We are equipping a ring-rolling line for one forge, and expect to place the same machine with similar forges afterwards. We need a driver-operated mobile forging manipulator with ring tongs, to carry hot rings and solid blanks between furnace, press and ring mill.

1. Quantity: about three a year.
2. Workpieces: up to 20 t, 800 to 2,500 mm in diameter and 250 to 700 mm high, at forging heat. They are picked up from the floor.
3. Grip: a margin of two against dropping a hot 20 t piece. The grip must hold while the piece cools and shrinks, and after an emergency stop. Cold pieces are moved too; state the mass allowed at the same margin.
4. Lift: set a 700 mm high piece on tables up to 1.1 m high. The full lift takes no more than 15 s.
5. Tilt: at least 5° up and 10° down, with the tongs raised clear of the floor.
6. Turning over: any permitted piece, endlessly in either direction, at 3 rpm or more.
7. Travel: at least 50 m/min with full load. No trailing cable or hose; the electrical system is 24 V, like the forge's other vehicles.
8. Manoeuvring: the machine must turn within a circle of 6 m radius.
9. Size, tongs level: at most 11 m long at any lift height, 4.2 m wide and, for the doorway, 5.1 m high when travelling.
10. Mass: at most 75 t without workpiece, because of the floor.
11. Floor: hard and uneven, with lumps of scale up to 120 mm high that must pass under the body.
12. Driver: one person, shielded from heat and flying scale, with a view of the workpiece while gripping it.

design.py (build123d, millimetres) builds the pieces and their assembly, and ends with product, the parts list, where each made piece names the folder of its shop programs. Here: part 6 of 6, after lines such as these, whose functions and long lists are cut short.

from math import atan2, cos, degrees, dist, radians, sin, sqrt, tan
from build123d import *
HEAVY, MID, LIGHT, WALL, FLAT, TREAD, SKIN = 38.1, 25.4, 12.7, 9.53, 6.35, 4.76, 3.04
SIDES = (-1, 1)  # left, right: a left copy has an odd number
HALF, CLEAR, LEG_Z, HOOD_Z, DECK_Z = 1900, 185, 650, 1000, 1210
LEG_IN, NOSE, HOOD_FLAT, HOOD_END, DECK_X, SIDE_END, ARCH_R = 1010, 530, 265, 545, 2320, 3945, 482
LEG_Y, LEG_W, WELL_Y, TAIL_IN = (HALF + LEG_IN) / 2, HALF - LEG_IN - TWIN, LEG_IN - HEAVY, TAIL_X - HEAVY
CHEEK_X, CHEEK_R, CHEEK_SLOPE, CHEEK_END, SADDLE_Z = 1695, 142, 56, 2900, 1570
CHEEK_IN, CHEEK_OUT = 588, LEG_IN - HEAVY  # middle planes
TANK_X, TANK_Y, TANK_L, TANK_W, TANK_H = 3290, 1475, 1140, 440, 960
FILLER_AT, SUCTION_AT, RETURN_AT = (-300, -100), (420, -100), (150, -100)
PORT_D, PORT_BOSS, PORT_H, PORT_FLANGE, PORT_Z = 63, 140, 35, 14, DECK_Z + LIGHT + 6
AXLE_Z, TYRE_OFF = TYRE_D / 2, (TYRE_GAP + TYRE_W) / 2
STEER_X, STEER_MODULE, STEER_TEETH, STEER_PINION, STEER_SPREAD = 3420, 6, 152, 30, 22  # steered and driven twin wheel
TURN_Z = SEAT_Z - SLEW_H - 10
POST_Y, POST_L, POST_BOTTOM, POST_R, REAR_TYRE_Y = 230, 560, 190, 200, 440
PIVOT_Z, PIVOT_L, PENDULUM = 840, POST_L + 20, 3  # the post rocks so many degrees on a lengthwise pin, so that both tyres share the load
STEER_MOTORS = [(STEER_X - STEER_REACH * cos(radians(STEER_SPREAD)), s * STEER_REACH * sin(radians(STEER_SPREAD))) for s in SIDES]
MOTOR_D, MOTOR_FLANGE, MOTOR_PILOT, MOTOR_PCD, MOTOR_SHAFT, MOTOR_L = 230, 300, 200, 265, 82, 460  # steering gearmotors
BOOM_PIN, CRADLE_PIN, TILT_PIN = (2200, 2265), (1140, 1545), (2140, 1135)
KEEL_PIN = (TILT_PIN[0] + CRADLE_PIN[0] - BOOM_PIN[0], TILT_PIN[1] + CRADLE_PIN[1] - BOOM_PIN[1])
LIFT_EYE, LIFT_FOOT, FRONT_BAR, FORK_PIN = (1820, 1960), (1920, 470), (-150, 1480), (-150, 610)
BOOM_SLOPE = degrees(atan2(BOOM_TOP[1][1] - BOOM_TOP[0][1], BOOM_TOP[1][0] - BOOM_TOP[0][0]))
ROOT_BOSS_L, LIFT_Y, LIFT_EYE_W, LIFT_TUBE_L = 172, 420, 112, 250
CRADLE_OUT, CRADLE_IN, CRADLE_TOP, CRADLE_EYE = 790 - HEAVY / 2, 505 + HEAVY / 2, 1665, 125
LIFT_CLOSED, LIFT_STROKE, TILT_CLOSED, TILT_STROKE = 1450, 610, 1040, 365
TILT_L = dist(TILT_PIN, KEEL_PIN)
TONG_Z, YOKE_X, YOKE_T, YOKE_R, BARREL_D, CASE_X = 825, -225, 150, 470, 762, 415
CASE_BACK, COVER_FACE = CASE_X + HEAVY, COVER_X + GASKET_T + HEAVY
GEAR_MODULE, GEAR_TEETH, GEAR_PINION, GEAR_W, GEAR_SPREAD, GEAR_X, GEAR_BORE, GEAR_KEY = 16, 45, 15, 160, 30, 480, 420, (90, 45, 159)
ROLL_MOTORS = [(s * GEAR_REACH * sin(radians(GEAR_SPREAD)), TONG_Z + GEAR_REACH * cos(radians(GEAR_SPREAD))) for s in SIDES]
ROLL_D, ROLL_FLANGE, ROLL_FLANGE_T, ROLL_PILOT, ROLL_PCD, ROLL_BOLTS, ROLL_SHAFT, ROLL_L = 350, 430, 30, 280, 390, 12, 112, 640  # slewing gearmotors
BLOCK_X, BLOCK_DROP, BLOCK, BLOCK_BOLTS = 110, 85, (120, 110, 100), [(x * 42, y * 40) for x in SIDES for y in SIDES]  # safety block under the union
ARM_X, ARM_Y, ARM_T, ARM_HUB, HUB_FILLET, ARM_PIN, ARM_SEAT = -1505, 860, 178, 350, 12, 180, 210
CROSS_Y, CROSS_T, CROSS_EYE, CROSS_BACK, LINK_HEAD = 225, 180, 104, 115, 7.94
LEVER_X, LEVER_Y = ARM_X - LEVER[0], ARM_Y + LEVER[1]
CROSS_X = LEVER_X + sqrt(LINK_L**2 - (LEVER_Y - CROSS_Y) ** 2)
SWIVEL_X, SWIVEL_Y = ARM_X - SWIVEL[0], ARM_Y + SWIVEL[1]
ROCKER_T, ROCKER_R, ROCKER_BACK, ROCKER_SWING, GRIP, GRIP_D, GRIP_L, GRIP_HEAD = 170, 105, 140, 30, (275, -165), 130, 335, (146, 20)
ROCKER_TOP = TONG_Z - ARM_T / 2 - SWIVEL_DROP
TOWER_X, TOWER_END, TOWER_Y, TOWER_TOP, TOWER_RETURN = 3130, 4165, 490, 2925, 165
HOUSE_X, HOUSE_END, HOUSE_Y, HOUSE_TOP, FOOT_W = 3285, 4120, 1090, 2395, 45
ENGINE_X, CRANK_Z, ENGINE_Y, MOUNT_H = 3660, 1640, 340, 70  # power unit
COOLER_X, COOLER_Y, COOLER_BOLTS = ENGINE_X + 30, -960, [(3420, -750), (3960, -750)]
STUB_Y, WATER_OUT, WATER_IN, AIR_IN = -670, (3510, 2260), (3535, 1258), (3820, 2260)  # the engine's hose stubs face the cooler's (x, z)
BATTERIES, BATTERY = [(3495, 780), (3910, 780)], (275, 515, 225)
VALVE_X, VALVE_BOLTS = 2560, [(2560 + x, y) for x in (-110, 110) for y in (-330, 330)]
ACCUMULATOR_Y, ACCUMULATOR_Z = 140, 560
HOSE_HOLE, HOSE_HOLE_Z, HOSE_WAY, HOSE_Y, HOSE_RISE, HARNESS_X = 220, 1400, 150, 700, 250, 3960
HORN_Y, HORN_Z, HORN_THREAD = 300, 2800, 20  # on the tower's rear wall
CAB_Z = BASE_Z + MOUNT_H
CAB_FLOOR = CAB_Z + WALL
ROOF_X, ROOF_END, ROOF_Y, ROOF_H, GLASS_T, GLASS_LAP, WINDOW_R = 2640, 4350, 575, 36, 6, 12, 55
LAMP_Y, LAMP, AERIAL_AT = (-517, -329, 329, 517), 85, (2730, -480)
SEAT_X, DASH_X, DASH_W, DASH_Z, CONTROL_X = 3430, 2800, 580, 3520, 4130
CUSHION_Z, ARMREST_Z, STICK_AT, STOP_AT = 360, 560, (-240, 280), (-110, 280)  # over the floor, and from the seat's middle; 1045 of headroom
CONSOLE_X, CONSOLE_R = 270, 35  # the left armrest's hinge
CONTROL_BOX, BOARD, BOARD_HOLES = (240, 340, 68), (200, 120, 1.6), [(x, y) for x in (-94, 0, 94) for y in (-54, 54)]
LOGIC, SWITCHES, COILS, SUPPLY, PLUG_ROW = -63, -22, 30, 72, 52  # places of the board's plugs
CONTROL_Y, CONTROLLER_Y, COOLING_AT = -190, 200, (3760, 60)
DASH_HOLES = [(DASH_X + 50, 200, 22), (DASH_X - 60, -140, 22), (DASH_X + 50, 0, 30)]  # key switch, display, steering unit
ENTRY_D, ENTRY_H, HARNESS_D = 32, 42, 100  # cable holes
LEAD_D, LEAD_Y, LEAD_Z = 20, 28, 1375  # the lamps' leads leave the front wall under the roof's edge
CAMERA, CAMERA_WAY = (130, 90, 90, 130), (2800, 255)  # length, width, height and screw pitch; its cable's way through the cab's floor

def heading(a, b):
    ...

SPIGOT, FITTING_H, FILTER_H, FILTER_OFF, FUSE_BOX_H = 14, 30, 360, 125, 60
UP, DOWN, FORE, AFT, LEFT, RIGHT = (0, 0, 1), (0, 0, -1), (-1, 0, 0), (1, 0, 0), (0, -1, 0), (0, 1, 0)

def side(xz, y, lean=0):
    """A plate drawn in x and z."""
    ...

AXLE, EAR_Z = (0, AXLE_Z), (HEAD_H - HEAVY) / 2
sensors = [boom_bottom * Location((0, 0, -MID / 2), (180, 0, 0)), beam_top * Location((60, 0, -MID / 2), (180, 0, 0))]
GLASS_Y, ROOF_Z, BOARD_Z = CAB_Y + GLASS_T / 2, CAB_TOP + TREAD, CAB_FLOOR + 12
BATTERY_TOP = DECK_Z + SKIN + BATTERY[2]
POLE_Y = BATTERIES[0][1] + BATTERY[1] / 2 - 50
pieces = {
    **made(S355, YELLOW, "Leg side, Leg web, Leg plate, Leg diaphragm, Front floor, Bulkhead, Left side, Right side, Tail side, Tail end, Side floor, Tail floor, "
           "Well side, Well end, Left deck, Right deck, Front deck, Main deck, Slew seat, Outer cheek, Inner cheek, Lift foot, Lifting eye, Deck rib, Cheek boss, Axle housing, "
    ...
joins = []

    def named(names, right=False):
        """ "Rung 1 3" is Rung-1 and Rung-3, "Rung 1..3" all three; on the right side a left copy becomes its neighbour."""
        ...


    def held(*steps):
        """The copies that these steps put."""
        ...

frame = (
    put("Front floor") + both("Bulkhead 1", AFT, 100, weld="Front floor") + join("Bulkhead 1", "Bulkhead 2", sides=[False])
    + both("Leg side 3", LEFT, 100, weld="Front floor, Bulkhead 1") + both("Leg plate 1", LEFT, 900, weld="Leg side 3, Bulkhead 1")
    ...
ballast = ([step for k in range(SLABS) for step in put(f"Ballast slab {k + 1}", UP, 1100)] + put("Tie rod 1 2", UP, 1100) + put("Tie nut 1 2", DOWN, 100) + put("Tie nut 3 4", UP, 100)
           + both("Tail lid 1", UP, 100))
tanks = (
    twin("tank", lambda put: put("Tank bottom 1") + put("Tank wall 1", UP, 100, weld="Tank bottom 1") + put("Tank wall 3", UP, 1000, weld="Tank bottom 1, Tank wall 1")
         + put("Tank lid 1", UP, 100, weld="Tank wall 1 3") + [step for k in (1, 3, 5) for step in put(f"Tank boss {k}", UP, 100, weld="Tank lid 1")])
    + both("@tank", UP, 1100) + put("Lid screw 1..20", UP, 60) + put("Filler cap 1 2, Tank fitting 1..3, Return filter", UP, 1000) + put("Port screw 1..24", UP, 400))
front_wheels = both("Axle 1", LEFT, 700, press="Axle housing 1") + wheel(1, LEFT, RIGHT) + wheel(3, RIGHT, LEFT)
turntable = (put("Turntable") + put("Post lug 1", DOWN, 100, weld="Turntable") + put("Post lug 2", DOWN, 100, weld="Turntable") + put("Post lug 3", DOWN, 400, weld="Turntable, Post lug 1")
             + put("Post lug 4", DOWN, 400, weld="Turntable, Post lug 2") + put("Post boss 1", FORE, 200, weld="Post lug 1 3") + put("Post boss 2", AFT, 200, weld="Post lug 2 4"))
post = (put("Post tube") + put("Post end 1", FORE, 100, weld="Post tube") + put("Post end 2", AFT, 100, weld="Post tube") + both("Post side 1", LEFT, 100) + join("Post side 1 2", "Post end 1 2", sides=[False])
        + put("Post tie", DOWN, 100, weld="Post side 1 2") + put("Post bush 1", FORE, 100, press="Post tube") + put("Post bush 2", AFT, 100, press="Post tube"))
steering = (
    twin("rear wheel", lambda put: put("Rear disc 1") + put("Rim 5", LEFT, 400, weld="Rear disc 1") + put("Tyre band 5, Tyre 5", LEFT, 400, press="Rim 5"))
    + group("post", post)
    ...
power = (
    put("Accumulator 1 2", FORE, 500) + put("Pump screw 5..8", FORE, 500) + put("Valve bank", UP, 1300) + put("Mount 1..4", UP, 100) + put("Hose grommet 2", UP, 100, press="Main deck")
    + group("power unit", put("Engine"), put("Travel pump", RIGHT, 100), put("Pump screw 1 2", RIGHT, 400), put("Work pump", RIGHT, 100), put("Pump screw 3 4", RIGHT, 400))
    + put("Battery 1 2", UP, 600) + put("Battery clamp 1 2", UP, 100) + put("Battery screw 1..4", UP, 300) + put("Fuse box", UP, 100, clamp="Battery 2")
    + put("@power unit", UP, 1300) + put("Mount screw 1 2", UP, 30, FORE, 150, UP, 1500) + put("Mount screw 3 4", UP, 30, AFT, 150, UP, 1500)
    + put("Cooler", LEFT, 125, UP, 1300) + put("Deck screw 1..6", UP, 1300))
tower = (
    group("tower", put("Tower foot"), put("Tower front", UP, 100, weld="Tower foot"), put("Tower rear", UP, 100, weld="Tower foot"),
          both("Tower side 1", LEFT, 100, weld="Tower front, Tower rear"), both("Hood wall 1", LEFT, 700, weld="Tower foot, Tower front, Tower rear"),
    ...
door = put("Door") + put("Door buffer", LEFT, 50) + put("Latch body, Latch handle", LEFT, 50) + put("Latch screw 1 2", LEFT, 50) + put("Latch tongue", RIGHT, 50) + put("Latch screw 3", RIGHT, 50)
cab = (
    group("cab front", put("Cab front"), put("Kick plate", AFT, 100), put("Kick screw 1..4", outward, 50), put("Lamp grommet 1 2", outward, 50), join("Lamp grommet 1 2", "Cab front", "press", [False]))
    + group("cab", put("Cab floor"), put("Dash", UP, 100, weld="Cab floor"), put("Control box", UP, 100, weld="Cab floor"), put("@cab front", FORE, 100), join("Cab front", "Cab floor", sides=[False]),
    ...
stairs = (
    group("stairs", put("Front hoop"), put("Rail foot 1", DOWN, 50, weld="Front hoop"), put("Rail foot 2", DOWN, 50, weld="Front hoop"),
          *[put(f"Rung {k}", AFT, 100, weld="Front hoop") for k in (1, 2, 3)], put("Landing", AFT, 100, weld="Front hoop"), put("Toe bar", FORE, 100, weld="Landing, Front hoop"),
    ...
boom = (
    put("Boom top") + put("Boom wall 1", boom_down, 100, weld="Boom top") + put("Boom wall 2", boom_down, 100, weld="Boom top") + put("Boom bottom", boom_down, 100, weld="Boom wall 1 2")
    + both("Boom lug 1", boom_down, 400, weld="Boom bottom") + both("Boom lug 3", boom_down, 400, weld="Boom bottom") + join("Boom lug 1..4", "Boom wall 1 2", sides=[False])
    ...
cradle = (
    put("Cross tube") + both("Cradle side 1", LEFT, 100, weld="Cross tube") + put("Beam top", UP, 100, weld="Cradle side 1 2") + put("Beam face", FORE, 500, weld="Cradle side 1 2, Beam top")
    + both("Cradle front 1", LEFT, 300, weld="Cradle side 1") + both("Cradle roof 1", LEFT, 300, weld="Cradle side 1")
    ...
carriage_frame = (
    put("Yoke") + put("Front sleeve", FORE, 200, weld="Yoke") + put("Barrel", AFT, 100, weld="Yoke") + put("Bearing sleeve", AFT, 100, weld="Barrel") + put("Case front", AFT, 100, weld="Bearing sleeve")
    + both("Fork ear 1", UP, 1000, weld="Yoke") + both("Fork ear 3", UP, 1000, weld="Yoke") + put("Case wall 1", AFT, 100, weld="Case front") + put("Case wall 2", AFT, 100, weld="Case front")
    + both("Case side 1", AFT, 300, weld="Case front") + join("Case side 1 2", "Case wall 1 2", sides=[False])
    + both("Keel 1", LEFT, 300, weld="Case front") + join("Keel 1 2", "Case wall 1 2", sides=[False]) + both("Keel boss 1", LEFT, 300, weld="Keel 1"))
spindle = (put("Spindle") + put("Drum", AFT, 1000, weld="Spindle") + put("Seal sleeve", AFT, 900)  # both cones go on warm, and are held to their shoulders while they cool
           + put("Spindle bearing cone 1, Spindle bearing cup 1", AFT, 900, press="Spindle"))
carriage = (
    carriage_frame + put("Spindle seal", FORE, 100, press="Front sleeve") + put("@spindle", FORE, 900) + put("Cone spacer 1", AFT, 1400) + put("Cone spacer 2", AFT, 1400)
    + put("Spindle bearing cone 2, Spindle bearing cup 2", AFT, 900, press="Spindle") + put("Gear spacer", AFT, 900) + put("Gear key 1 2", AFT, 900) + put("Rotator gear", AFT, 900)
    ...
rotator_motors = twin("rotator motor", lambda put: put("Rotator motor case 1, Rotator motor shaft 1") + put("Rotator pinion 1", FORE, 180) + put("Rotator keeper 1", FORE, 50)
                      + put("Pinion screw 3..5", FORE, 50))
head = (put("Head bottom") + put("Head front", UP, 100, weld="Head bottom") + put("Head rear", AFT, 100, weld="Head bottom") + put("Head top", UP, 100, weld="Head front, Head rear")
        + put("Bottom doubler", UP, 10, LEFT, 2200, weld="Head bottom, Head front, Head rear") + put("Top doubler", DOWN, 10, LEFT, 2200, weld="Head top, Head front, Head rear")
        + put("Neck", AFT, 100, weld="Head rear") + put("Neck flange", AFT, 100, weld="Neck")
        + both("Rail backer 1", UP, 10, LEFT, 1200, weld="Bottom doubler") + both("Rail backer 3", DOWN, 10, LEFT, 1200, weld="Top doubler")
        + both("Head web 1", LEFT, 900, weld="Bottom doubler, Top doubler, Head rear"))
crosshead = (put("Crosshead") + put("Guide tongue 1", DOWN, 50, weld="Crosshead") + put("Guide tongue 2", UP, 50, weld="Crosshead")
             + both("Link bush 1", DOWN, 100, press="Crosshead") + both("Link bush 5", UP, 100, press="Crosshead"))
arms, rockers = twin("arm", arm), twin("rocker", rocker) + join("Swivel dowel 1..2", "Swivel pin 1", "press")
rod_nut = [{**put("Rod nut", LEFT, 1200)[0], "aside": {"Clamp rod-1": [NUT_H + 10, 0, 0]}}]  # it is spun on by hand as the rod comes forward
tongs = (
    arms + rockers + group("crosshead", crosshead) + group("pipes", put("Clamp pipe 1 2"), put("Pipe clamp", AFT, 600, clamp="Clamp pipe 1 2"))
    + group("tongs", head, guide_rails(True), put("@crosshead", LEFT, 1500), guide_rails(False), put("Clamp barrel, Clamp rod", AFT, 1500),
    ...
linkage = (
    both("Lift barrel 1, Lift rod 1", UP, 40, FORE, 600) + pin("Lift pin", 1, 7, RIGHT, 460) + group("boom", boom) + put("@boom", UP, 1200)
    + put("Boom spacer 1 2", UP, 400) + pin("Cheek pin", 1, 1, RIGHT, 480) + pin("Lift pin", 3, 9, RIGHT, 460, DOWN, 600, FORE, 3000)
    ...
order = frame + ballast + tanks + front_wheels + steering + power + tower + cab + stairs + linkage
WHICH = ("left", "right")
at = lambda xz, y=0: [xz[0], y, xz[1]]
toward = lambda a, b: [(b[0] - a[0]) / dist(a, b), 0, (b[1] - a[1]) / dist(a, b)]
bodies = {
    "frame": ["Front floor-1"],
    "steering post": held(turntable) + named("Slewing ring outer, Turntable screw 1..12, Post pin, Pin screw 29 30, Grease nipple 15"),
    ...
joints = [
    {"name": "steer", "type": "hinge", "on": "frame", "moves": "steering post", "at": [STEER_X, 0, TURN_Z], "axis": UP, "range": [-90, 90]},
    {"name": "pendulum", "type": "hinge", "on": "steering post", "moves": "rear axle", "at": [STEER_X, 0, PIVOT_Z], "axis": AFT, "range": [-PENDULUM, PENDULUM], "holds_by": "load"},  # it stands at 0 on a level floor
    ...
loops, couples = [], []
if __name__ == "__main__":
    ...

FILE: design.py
    for right, s in enumerate(SIDES):
        who, k, mine = WHICH[right], right + 1, lambda names: named(names, bool(right))
        bodies.update({
            **{f"{who} {name} wheel": mine(", ".join(f"{piece} {n}" for piece in ("Wheel hub", "Axle bearing cup", "Outer bearing cup", "Axle seal", "Hub cap", "Front disc", "Rim", "Tyre", "Tyre band")))
               for name, n in (("front", 1), ("inner", 3))},
            f"{who} rear wheel": mine("Wheel drive hub 1, Rear disc 1, Rim 5, Tyre 5, Tyre band 5, Wheel screw 1..16"),
            f"{who} steering pinion": mine("Steering motor shaft 1, Steering pinion 1, Pinion keeper 1, Pinion screw 1"),
            f"{who} rotator pinion": mine("Rotator motor shaft 1, Rotator pinion 1, Rotator keeper 1, Pinion screw 3..5"),
            f"{who} lift barrel": mine("Lift barrel 1"), f"{who} lift rod": mine("Lift rod 1"), f"{who} tilt barrel": mine("Tilt barrel 1"), f"{who} tilt rod": mine("Tilt rod 1"),
            f"{who} link": mine("Clamp link 1 3, Link pin 1 3, Link cap 1, Link screw 1 3 5, Grease nipple 16 18"), f"{who} arm": held(arms[right]["steps"]),
            f"{who} rocker": held(rockers[right]["steps"]) + mine("Swivel keeper 1, Keeper screw 1"),
        })
        hinge = lambda name, on, place, axis, **more: {"name": f"{who} {name}", "type": "hinge", "on": on, "moves": f"{who} {name}", "at": place, "axis": axis, **more}
        joints += [
            hinge("front wheel", "frame", at(AXLE, s * (LEG_Y + TYRE_OFF)), RIGHT),
            hinge("inner wheel", "frame", at(AXLE, s * (LEG_Y - TYRE_OFF)), RIGHT),
            hinge("rear wheel", "rear axle", [STEER_X, s * REAR_TYRE_Y, AXLE_Z], RIGHT),
            hinge("steering pinion", "frame", [*STEER_MOTORS[right], TURN_Z], UP),
            hinge("rotator pinion", "cradle", [GEAR_X, *ROLL_MOTORS[right]], AFT),
            hinge("lift barrel", "frame", at(LIFT_FOOT, s * LIFT_Y), RIGHT),
            hinge("tilt barrel", "frame", at(TILT_PIN, s * CRADLE_OUT), RIGHT),
            {"name": f"{who} lift rod", "type": "slide", "on": f"{who} lift barrel", "moves": f"{who} lift rod", "at": at(LIFT_EYE, s * LIFT_Y), "axis": toward(LIFT_FOOT, LIFT_EYE)},
            {"name": "right tilt rod" if right else "tilt", "type": "slide", "on": f"{who} tilt barrel", "moves": f"{who} tilt rod", "at": at(KEEL_PIN, s * CRADLE_OUT),
             "axis": toward(TILT_PIN, KEEL_PIN), **({} if right else {"range": [TILT_CLOSED - TILT_L, TILT_CLOSED + TILT_STROKE - TILT_L], "after": {"lift": 45}})},
            hinge("link", "crosshead", [CROSS_X, s * CROSS_Y, TONG_Z], UP),
            hinge("arm", "head", [ARM_X, s * ARM_Y, TONG_Z], UP),
            hinge("rocker", f"{who} arm", [SWIVEL_X, s * SWIVEL_Y, ROCKER_TOP], UP, range=[-ROCKER_SWING, ROCKER_SWING], holds_by="load"),
        ]
        loops += [{"between": [f"{who} lift rod", "boom"], "at": at(LIFT_EYE, s * LIFT_Y), "axis": RIGHT},
                  {"between": [f"{who} tilt rod", "cradle"], "at": at(KEEL_PIN, s * CRADLE_OUT), "axis": RIGHT},
                  {"between": [f"{who} link", f"{who} arm"], "at": [LEVER_X, s * LEVER_Y, TONG_Z], "axis": UP}]
        couples += [{"follows": f"{who} steering pinion", "drive": "steer", "ratio": -STEER_TEETH / STEER_PINION, "between": [f"Steering pinion-{k}", "Slewing ring outer-1"]},
                    {"follows": f"{who} rotator pinion", "drive": "rotate", "ratio": -GEAR_TEETH / GEAR_PINION, "between": [f"Rotator pinion-{k}", "Rotator gear-1"]}]

    # ------------------------------------------------------------ hoses and cables

    def cable(d, leaves, *stops, arrives, finish="black rubber", s=1, apart=RIGHT, aside=0):
        """Through the points, which lie on the body named before them; s = -1 mirrors it to the left."""
        body, way, through = "frame", [], []
        for stop in stops:
            body, way = (stop, way) if isinstance(stop, str) else (body, way + [(body, Vector(stop))])
        turns = [(b[1] - a[1]).normalized() + (c[1] - b[1]).normalized() for a, b, c in zip(way, way[1:], way[2:])]
        mirrored = lambda v, digits: [round(c, digits) for c in (v.X, s * v.Y, v.Z)]
        for (on, point), turn in zip(way, [leaves, *turns, arrives]):
            turn = Vector(turn).normalized()
            point += turn.cross(Vector(apart)).cross(turn).normalized() * aside if aside else Vector()
            through.append([on, mirrored(point, 1), mirrored(turn, 3)])
        return [{"d": d, "finish": finish, "through": through}]

    def pair(d, leaves, *stops, **more):
        return [c for k in SIDES for c in cable(d, leaves, *stops, aside=k * 0.7 * d, **more)]

    def along(base, tip, x, y):
        """A place on a cylinder, measured from its base eye."""
        return tuple((side(base[::2], base[1], heading(base[::2], tip)) * Pos(x, y)).position)

    VALVE_FRONT, VALVE_BACK, MOTOR_END, HOSE_Z, POLE_Z = VALVE_X - 85, VALVE_X + 85, COVER_FACE + ROLL_L, PORT_Z + FITTING_H, BATTERY_TOP + 18
    FUSE_X, FUSE_Z, ENTRY_X, ENTRY_Z, TERMINAL = BATTERIES[1][0] + 40, BATTERY_TOP + FUSE_BOX_H, CONTROL_X - CONTROL_BOX[0] / 2, CAB_FLOOR + ENTRY_H, (CONTROL_X - PLUG_ROW, BOARD_Z + BOARD[2] + 6)
    PLUG_X, PLUG_Z, OIL_X, TANK_FACE, REST_Z = CONTROL_X - 100, CAB_FLOOR + 24, COOLER_X - 10, COOLER_Y + 90, CAB_FLOOR + ARMREST_Z
    pole = lambda k, s: (BATTERIES[k][0] + 80 * s, POLE_Y, POLE_Z)
    drop = lambda y: [(VALVE_FRONT, y, 1300), (2200, y, 1200), (1950, y, 750), (1720, y, 480), "cradle", (1530, y, 720)]  # the slack loop to the carriage
    to_drive = lambda x, s: [(x, 40 * s, DECK_Z), "steering post", (x, 105 * s, 1020), "rear axle", (x, 140 * s, PIVOT_Z), (x, 80 * s, 650), (x, 65 * s, AXLE_Z + 85)]  # round the post's tube
    from_board = lambda y, z=0: [(TERMINAL[0], CONTROL_Y + y, TERMINAL[1]), (ENTRY_X + 25, CONTROL_Y + y, ENTRY_Z + z - 3), (ENTRY_X - 15, CONTROL_Y + y, ENTRY_Z + z)]
    down_tower = lambda dx, dy: [(HARNESS_X + dx, dy, 3040), (HARNESS_X + dx, dy, 2900), (4020 + dx, 230 + dy, 2680), (4060 + dx, 260 + dy, 2300)]
    to_dash = lambda y, end: [(3700, y, 3065), (3200, y, 3065), (3030, (y + end[1]) / 2, 3200), (*end, DASH_Z - SPIGOT)]
    to_roof = [(3930, -260, 3170), (4020, -420, 3450), (4150, -480, 3900), (4020, -400, 4330), (3700, -250, 4385)]

    # Work hydraulics, 190 l/min: tank, work pump, valve bank; back through cooler and filter. The bank's sections feed lift, tilt and rotator at 320 bar,
    # steering at 280, and the clamp at 350 to close and 50 to open. Each lift cylinder has an accumulator on its cushion port, between piston and holding valve, so the
    # load rides on gas. The clamp's oil goes through safety block, rotary union and two pipes in the spindle. Its accumulator lies behind the block's check valve, and keeps the
    # grip as the ring shrinks; block and cylinder each blow off into the opening line at 385 bar, and all that is locked in with them is rated 420. The block has gauge and bleed.
    # Hoses are drawn at their outer size. Pump and clamp: bore 25, 190 and 163 l/min, 6.4 and 5.5 m/s. Each lift and tilt cylinder, rotator motor and wheel drive: bore 19,
    # 95 l/min, 5.6 m/s. Each steering motor: bore 10, 17 l/min. Return: bore 38, 2.8 m/s. Suction: bore 63, 1 m/s.
    # The engine has four hoses to the cooler: water from the thermostat and back to its pump, and charge air from the turbocharger and back to the intake.
    # Travel, closed loop of 350 bar: travel pump to both wheel drives, charged from the work pump's inlet.
    # The brakes of wheel drives, steering and rotator are set by springs, and each is lifted by a 10 mm pilot hose from the valve bank.
    # Case drains run beside the pressure hoses and aren't drawn, and a lead's or cable's cores, plus and minus, are drawn as one
    # 24 V, 100 A, negative earth: two batteries and the alternator. The box on the plus pole fuses the driver board's lead (15 A) and, behind its isolator,
    # starter and alternator (400 A) and air conditioner (30 A). The key switch feeds controller and sensors, and works the isolator (0.3 A) through pins 3 and 6 of J1 and
    # two more cores of the board's lead. The engine's own control unit cranks it on a CAN command.
    # The stop button's two contacts hold the board's two relays, which feed all valve coils (0.6 A each, cable to the valve bank and the travel pump):
    # pressing it dumps the pilot oil, the brakes set and the clamp stays locked. The coils are switched in their plus lead, so a core that chafes to earth moves nothing.
    # Each output limits a short circuit to 1.1 A and is read back; the controller drops the relays if one is live without a command. A diode clamps the supply against load dump.
    # The lamps (1.7 A) have a fuse on the board. The horn (0.5 A) has an output of the controller and its own cable; it sounds on a joystick's button, and pulses in reverse.
    # CAN with 24 V, 2 A from the controller: display, steering wheel, seat with joysticks and pedals, engine, and by a cable of its own the valve bank's junction, which feeds the
    # boom and cradle inclinometers, the tilt stroke sensor and the encoders of slewing ring and rotary union.
    cables = (
        cable(76, UP, (TANK_X + SUCTION_AT[0], 1375, HOSE_Z), (3990, 1375, 1540), (4270, 1310, 1565), (4430, 990, 1556), (HOUSE_END + 10, 712, 1556), (ENGINE_X + 165, 755, CRANK_Z - 12), arrives=FORE)
        + cable(25, DOWN, (3700, 760, CRANK_Z - 72), (3702, 625, 1410), (3700, 490, CRANK_Z - 115), arrives=UP)
        + cable(38, FORE, (ENGINE_X - 115, 760, CRANK_Z), (3385, 620, 1625), (3365, 330, 1560), (3270, 105, 1470), (TOWER_X, 48, 1435), (2850, 48, 1400), (VALVE_BACK, 48, 1340), arrives=FORE)
        + cable(50, AFT, (VALVE_BACK, -55, 1330), (2900, -50, 1385), (TOWER_X, -48, 1405), (3340, -150, 1350), (3600, -400, 1290), (OIL_X, TANK_FACE, WATER_IN[1]), arrives=LEFT)
        + cable(50, RIGHT, (OIL_X, TANK_FACE, WATER_OUT[1]), (ENGINE_X, -300, 2280), (3690, 330, 2260), (3880, 630, 2110), (HOUSE_END + 10, 710, 2056), (4340, 980, 2000), (4050, 1400, 1950),
                (3620, 1490, 1860), (TANK_X + RETURN_AT[0], 1375 + FILTER_OFF, PORT_Z + FILTER_H), arrives=DOWN)
        + [c for (x, z), d in ((WATER_OUT, 50), (WATER_IN, 50), (AIR_IN, 76)) for c in cable(d, LEFT, (x, STUB_Y, z), (x, TANK_FACE, z), arrives=LEFT)]
        + cable(76, LEFT, (3915, -300, 2130), (3945, -580, 2200), (3970, TANK_FACE, AIR_IN[1]), arrives=LEFT)
        + [c for k, port in enumerate((SUCTION_AT, RETURN_AT)) for c in cable(
            12, UP, (TANK_X + port[0], -1375, HOSE_Z), (TANK_X + port[0] + 70, -1350 + 50 * k, 1316), (4150, -1230 + 30 * k, 1270), (4290, -900, 1400 + 30 * k), (HOUSE_END + 10, -710, 1540 + 30 * k),
            (3960, -600, 1600 + 30 * k), (ENGINE_X + 160, -520, 1660 + 30 * k), arrives=FORE)]
        + [c for s in SIDES for c in pair(32, FORE, (ENGINE_X - 72, 490 + 40 * s, CRANK_Z + 30 * s), (3420, 440 + 30 * s, 1620 + 40 * s), (3360, 220, 1520 + 40 * s), (3400, 30 + 35 * s, 1380),
                                          *to_drive(STEER_X, s), arrives=DOWN, apart=(1, 0, -1))]
        + [c for s in SIDES for c in cable(10, AFT, (VALVE_BACK, 15, 1270), (2900, 15, 1300), (TOWER_X, 15, 1325), (3300, 20, 1310), *to_drive(3360, 1), arrives=DOWN, s=s)]
        + [c for s in SIDES for c in cable(10, AFT, (VALVE_BACK, 255, 1290), (2715, 240, 1400), (STEER_MOTORS[0][0] - MOTOR_D / 2 + 20, STEER_MOTORS[1][1], DECK_Z + 275), arrives=AFT, s=s)]
        + [c for s in SIDES for c in pair(20, AFT, (VALVE_BACK, 204, 1320), (2735, 204, 1480), (STEER_MOTORS[0][0] - 65, 204, DECK_Z + MOTOR_L - 30), arrives=AFT, s=s)]
        + [c for s, who in zip(SIDES, WHICH) for c in pair(32, FORE, (VALVE_FRONT, 260, 1310), (2290, 330, 1260), (2210, 400, 1080), f"{who} lift barrel",
                                                           along((LIFT_FOOT[0], LIFT_Y, LIFT_FOOT[1]), LIFT_EYE, 480, -170), arrives=FORE, s=s)]
        + [c for s, who in zip(SIDES, WHICH) for c in cable(25, UP, (DECK_X - 110, ACCUMULATOR_Y, ACCUMULATOR_Z + 155), (2235, 215, 850), (2190, 385, 905), f"{who} lift barrel",
                                                            along((LIFT_FOOT[0], LIFT_Y, LIFT_FOOT[1]), LIFT_EYE, 438, -170), arrives=FORE, s=s)]
        + [c for s, who in zip(SIDES, WHICH) for c in pair(32, RIGHT, (VALVE_X, 300, 1330), (VALVE_X, 440, 1450), (VALVE_X, CHEEK_IN, SADDLE_Z), (2480, 740, 1540), (2300, 770, 1330), (2283, 770, 1100),
                                                           (2270, 770, 720), (2160, 770, 620), f"{who} tilt barrel", along((TILT_PIN[0], CRADLE_OUT, TILT_PIN[1]), KEEL_PIN, 230, 170),
                                                           arrives=(-0.56, 0, 0.83), apart=(1, 1, 0), s=s)]
        + [c for s in SIDES for c in pair(32, FORE, *drop(140), (1520, 200, 1080), (MOTOR_END, *ROLL_MOTORS[1]), arrives=FORE, s=s)]
        + [c for s in SIDES for c in cable(10, FORE, *drop(95), (1300, 160, 900), (COVER_FACE + 410, ROLL_MOTORS[1][0], ROLL_MOTORS[1][1] - ROLL_D / 2 + 40), arrives=UP, s=s)]
        + pair(38, FORE, *drop(0), (COVER_FACE + BLOCK_X + BLOCK[0] / 2, 0, TONG_Z - BLOCK_DROP - BLOCK[2] / 2), arrives=FORE)
        # batteries, starter, earth strap, alternator and the supply of the board
        + cable(16, UP, pole(0, 1), (3700, POLE_Y, 1560), pole(1, -1), arrives=DOWN, finish="red rubber")
        + cable(16, UP, (FUSE_X + 50, POLE_Y, FUSE_Z), (3990, 850, 1780), (3930, 500, 1870), (3900, 290, 1850), (3885, 130, CRANK_Z + 10), arrives=DOWN, finish="red rubber")
        + cable(16, UP, pole(0, -1), (3400, 850, 1780), (3390, 400, 1880), (3420, 150, 1880), (ENGINE_X - 160, 80, 1880), arrives=AFT)
        + cable(12, AFT, (ENGINE_X + 160, -300, 1560), (3960, -300, 1440), (4010, -300, DECK_Z), arrives=DOWN)
        + cable(12, DOWN, (3885, -550, CRANK_Z + 220), (3890, -400, 1720), (3885, -30, CRANK_Z + 10), arrives=(0, 0.5, -0.9), finish="red rubber")
        + cable(12, FORE, *from_board(SUPPLY), (3915, -125, 3130), (3890, -65, 3204), (3935, -14, 3160), *down_tower(-15, -15), (3945, 470, 2010), (3950, 860, 1870),
                (FUSE_X, POLE_Y - 15, FUSE_Z), arrives=DOWN, finish="red rubber")
        # valve coils and sensors
        + cable(14, FORE, *from_board(COILS), (3900, -165, 3120), (3880, -70, 3220), (3955, 5, 3200), *down_tower(15, 0), (4060, 330, 1900), (3800, 390, 1960), (3400, 300, 1990), (3250, 80, 1600),
                (TOWER_X - 10, 0, 1475), (2850, 0, 1470), (VALVE_BACK, 0, 1360), arrives=FORE)
        + cable(8, AFT, (VALVE_BACK, 70, 1290), (2800, 60, 1340), (TOWER_X, 60, 1370), (3270, 130, 1500), (3330, 330, 1800), (3560, 480, 1900), (ENGINE_X, 490, CRANK_Z + 165), arrives=DOWN)
        + cable(8, FORE, (PLUG_X, 120, PLUG_Z), (3955, 125, 3105), (3945, 70, 3150), *down_tower(-5, 25), (4000, 200, 1950), (ENGINE_X + 160, 100, 1850), arrives=FORE)
        + cable(8, FORE, (PLUG_X, 140, PLUG_Z), (3930, 130, 3110), (3915, 55, 3160), *down_tower(-26, 8), (4030, 345, 1960), (3800, 400, 1990), (3400, 310, 2020), (3235, 60, 1620),
                (TOWER_X - 10, -20, 1478), (2850, -20, 1478), (VALVE_BACK, -22, 1362), arrives=FORE)
        + cable(6, FORE, (VALVE_FRONT, 60, 1365), (2380, 60, 1600), (2350, 40, 2130), (BOOM_PIN[0], 30, BOOM_PIN[1]), "boom", (2040, 20, 2200), (1850, 0, 2060),  # through the boom's axis, so lifting doesn't pull it
                tuple((sensors[0] * Pos(35, 0, 12)).position), arrives=(-cos(radians(BOOM_SLOPE)), 0, -sin(radians(BOOM_SLOPE))))
        + cable(6, FORE, *drop(-60), (1440, -20, 1150), (1200, 0, 1400), (860, 0, 1425), (775, 0, 1462), (715, 0, 1490), (540, 0, 1570), tuple((sensors[1] * Pos(35, 0, 12)).position), arrives=FORE)
        + cable(6, FORE, *drop(60), (1100, 58, 790), (COVER_FACE + 200, 58, TONG_Z), arrives=FORE)
        + cable(6, LEFT, (VALVE_X + 50, -300, 1330), (VALVE_X + 45, -440, 1440), (VALVE_X + 45, -CHEEK_IN, SADDLE_Z - 10), (2520, -800, 1520), (2305, -830, 1330), (2285, -830, 1100), (2270, -830, 760),
                (2160, -810, 700), "left tilt barrel", along((TILT_PIN[0], -CRADLE_OUT - 38, TILT_PIN[1]), KEEL_PIN, 260, 170), arrives=(-0.56, 0, 0.83))
        + cable(6, AFT, (VALVE_BACK, -70, 1280), (2800, -62, 1310), (TOWER_X, -55, 1345), (3350, -60, 1290), (3375, -70, 1150), (3350, -170, 1085), (STEER_X - 76, -285, 1080), arrives=LEFT)
        # cab
        + cable(6, FORE, (PLUG_X, 100, PLUG_Z), (3985, 95, 3085), (3972, 62, 3100), *down_tower(8, 36)[:2], (4040, 200, 2820), (TOWER_END - SPIGOT, HORN_Y, HORN_Z), arrives=AFT)
        + cable(10, FORE, *from_board(LOGIC), (3930, -255, 3100), (3900, -100, 3130), (3930, 150, 3090), (PLUG_X, 200, PLUG_Z), arrives=AFT)
        + cable(6, FORE, *from_board(SWITCHES - 5, -5), (3880, -150, 3130), (3830, 150, 3230), (3660, 290, 3330), (3420, 285, 3390),
                (SEAT_X + STOP_AT[0], STOP_AT[1], CAB_FLOOR + ARMREST_Z - 70), arrives=UP)
        + cable(6, FORE, *from_board(SWITCHES + 5, -5), *to_dash(-185, DASH_HOLES[0][:2]), arrives=UP)
        + cable(6, FORE, (PLUG_X, 160, PLUG_Z), *to_dash(180, DASH_HOLES[1][:2]), arrives=UP)
        + cable(6, FORE, (PLUG_X, 240, PLUG_Z), *to_dash(210, DASH_HOLES[2][:2]), arrives=UP)
        # camera, fed by the display: along the right leg and deck, and up the corner between engine hood and tower
        + cable(6, AFT, (CAMERA[0] / 2, LEG_Y, HOOD_Z + LIGHT + CAMERA[2] / 2), (290, 1400, 1030), (480, 1250, 800), (720, 1130, 685), (1050, 1100, 680), (1950, 1100, 680), (2150, 1100, 700),
                (2280, 1100, 860), (2290, 1095, 1215), (2400, 1090, 1260), (2800, 1110, 1250), (2950, 1148, 1250), (3170, 1150, 1255), (3255, 1085, 1290), (3255, 1010, 1310), (3240, 700, 1400),
                (3235, 580, 1530), (3235, 540, 1650), (3235, 540, 2350), (3130, 560, 2700), (3040, 440, 2850), (3020, 345, 2940), (2950, 310, 2960), (2835, 267, 2975),
                (CAMERA_WAY[0] + 1, CAMERA_WAY[1], 3008), (*CAMERA_WAY, 3040), (2800, 245, 3350), (2770, 180, 3440), (2725, -40, 3455),
                (DASH_HOLES[1][0] - 7, DASH_HOLES[1][1], DASH_Z - SPIGOT), arrives=UP)
        + cable(8, FORE, (PLUG_X, 275, PLUG_Z), (3880, 200, 3130), (SEAT_X + 150, 100, 3150), arrives=FORE)
        + cable(6, FORE, (SEAT_X - 275, 280, REST_Z + 20), (SEAT_X - 350, 280, 3500), (SEAT_X - 300, 200, 3230), (SEAT_X - 150, 100, 3150), arrives=AFT)
        + cable(6, FORE, "console", (SEAT_X - 275, 280, REST_Z + 20), (SEAT_X - 330, 285, REST_Z - 35), (SEAT_X - 260, 300, REST_Z - 85), (SEAT_X + 100, 335, REST_Z - 85),
                (SEAT_X + CONSOLE_X - 40, 365, REST_Z - CONSOLE_R), "frame", (SEAT_X + CONSOLE_X + 30, 365, 3420), (SEAT_X + 220, 300, 3230), (SEAT_X + 100, 150, 3150), arrives=LEFT, s=-1)
        + [c for s in SIDES for c in cable(6, AFT, (DASH_X + 178, 300, CAB_FLOOR + 60), (3130, 200, 3120), (SEAT_X - 150, 60, 3100), arrives=AFT, s=s)]
        + cable(10, DOWN, (*COOLING_AT, ROOF_Z), (3850, 220, 4320), (4100, 460, 4150), (4150, 460, 3650), (4020, 120, 3280), *down_tower(22, 22), (3970, 480, 2020), (3960, 890, 1890),
                (FUSE_X, POLE_Y + 15, FUSE_Z), arrives=DOWN, finish="red rubber")
        + [c for s in SIDES for c in cable(6, FORE, *from_board(SWITCHES + 5 * s, 5), *[(x, y + 5 * s, z) for x, y, z in to_roof], (2860, LEAD_Y * s, 4390), (2730, LEAD_Y * s, CAB_Z + LEAD_Z - 2), (2698, LEAD_Y * s, CAB_Z + LEAD_Z - 1),
                                           (2668, 75 * s, 4408), (2664, 220 * s, 4415), (2668, 305 * s, 4392), (ROOF_X - 2, LAMP_Y[2] * s, 4382), arrives=FORE)
           + cable(6, RIGHT, (2612, LAMP_Y[2] + LAMP / 2, 4420), (2612, LAMP_Y[3] - LAMP / 2, 4420), arrives=RIGHT, s=s)])

    product = {
        "name": "Mobile forging manipulator",
        "yearly": 3,
        "pieces": pieces, "bodies": bodies, "joins": joins, "joints": joints, "loops": loops, "couples": couples, "cables": cables, "order": order,
        "stops": [{"joint": f"{who} rocker", "at": s * ROCKER_SWING, "between": [f"Rocker-{k + 1}", f"{who.title()} arm-1"]} for k, who in enumerate(WHICH) for s in SIDES]
                 + [{"joint": "console", "at": angle, "between": ["Seat console-1", "Seat-1"]} for angle in (0, 90)]
                 + [{"joint": "pendulum", "at": s * PENDULUM, "between": [f"Post side-{k + 1}", "Turntable-1"]} for k, s in enumerate(SIDES)],
        "rolls": {"along": FORE, "wheels": [[f"{who} {name} wheel", f"Tyre-{first + k}"] for name, first in (("front", 1), ("inner", 3), ("rear", 5)) for k, who in enumerate(WHICH)]},
        # Steering, lift, tilt and rotator each have two units: "by" names one, and the rating is that of both. A cylinder's "brake" is its holding valve
        "drives": [
            *[{"joint": f"{who} rear wheel", "by": [f"Wheel drive case-{k + 1}", f"Wheel drive hub-{k + 1}"], "rated": 20000, "peak": 30000, "speed": 123, "brake": True} for k, who in enumerate(WHICH)],
            {"joint": "steer", "by": ["Steering motor case-1", "Steering motor shaft-1"], "rated": 39000, "peak": 44000, "speed": 20, "brake": True},
            {"joint": "lift", "by": ["Lift barrel-1", "Lift rod-1"], "rated": 735000, "peak": 805000, "speed": 6, "brake": True},  # at 320 and 350 bar, on the shortest lever of 368 mm
            {"joint": "tilt", "by": ["Tilt barrel-1", "Tilt rod-1"], "rated": 2000000, "peak": 2190000, "speed": 50, "brake": True},
            {"joint": "rotate", "by": ["Rotator motor case-1", "Rotator motor shaft-1"], "rated": 180000, "peak": 197000, "speed": 24, "brake": True},
            {"joint": "clamp", "by": ["Clamp barrel-1", "Clamp rod-1"], "rated": 2600000, "peak": 2630000, "speed": 30, "brake": True},  # about 330 kN at each rocker
        ],
        "tools": [{"on": "Head front-1", "at": [SWIVEL_X, 0, 175], "payload_kg": 20000}],  # the middle of a ring 2500 across and 690 high, just under the rockers
        "carries": [{"on": named("Grip pin 1..4"), "newtons": 196000}],
        "show": [{"move": {"roll": 1200}, "seconds": 1}, {"move": {"clamp": 200}, "seconds": 1}, {"move": {"lift": 55}, "seconds": 1.5}, {"move": {"tilt": 90}, "seconds": 0.7},
                 {"move": {"rotate": 180}, "seconds": 1.8}, {"move": {"tilt": 0, "steer": 45}, "seconds": 1}],
        "spec": {"grams": 65_000_000, "volts": 24},
    }
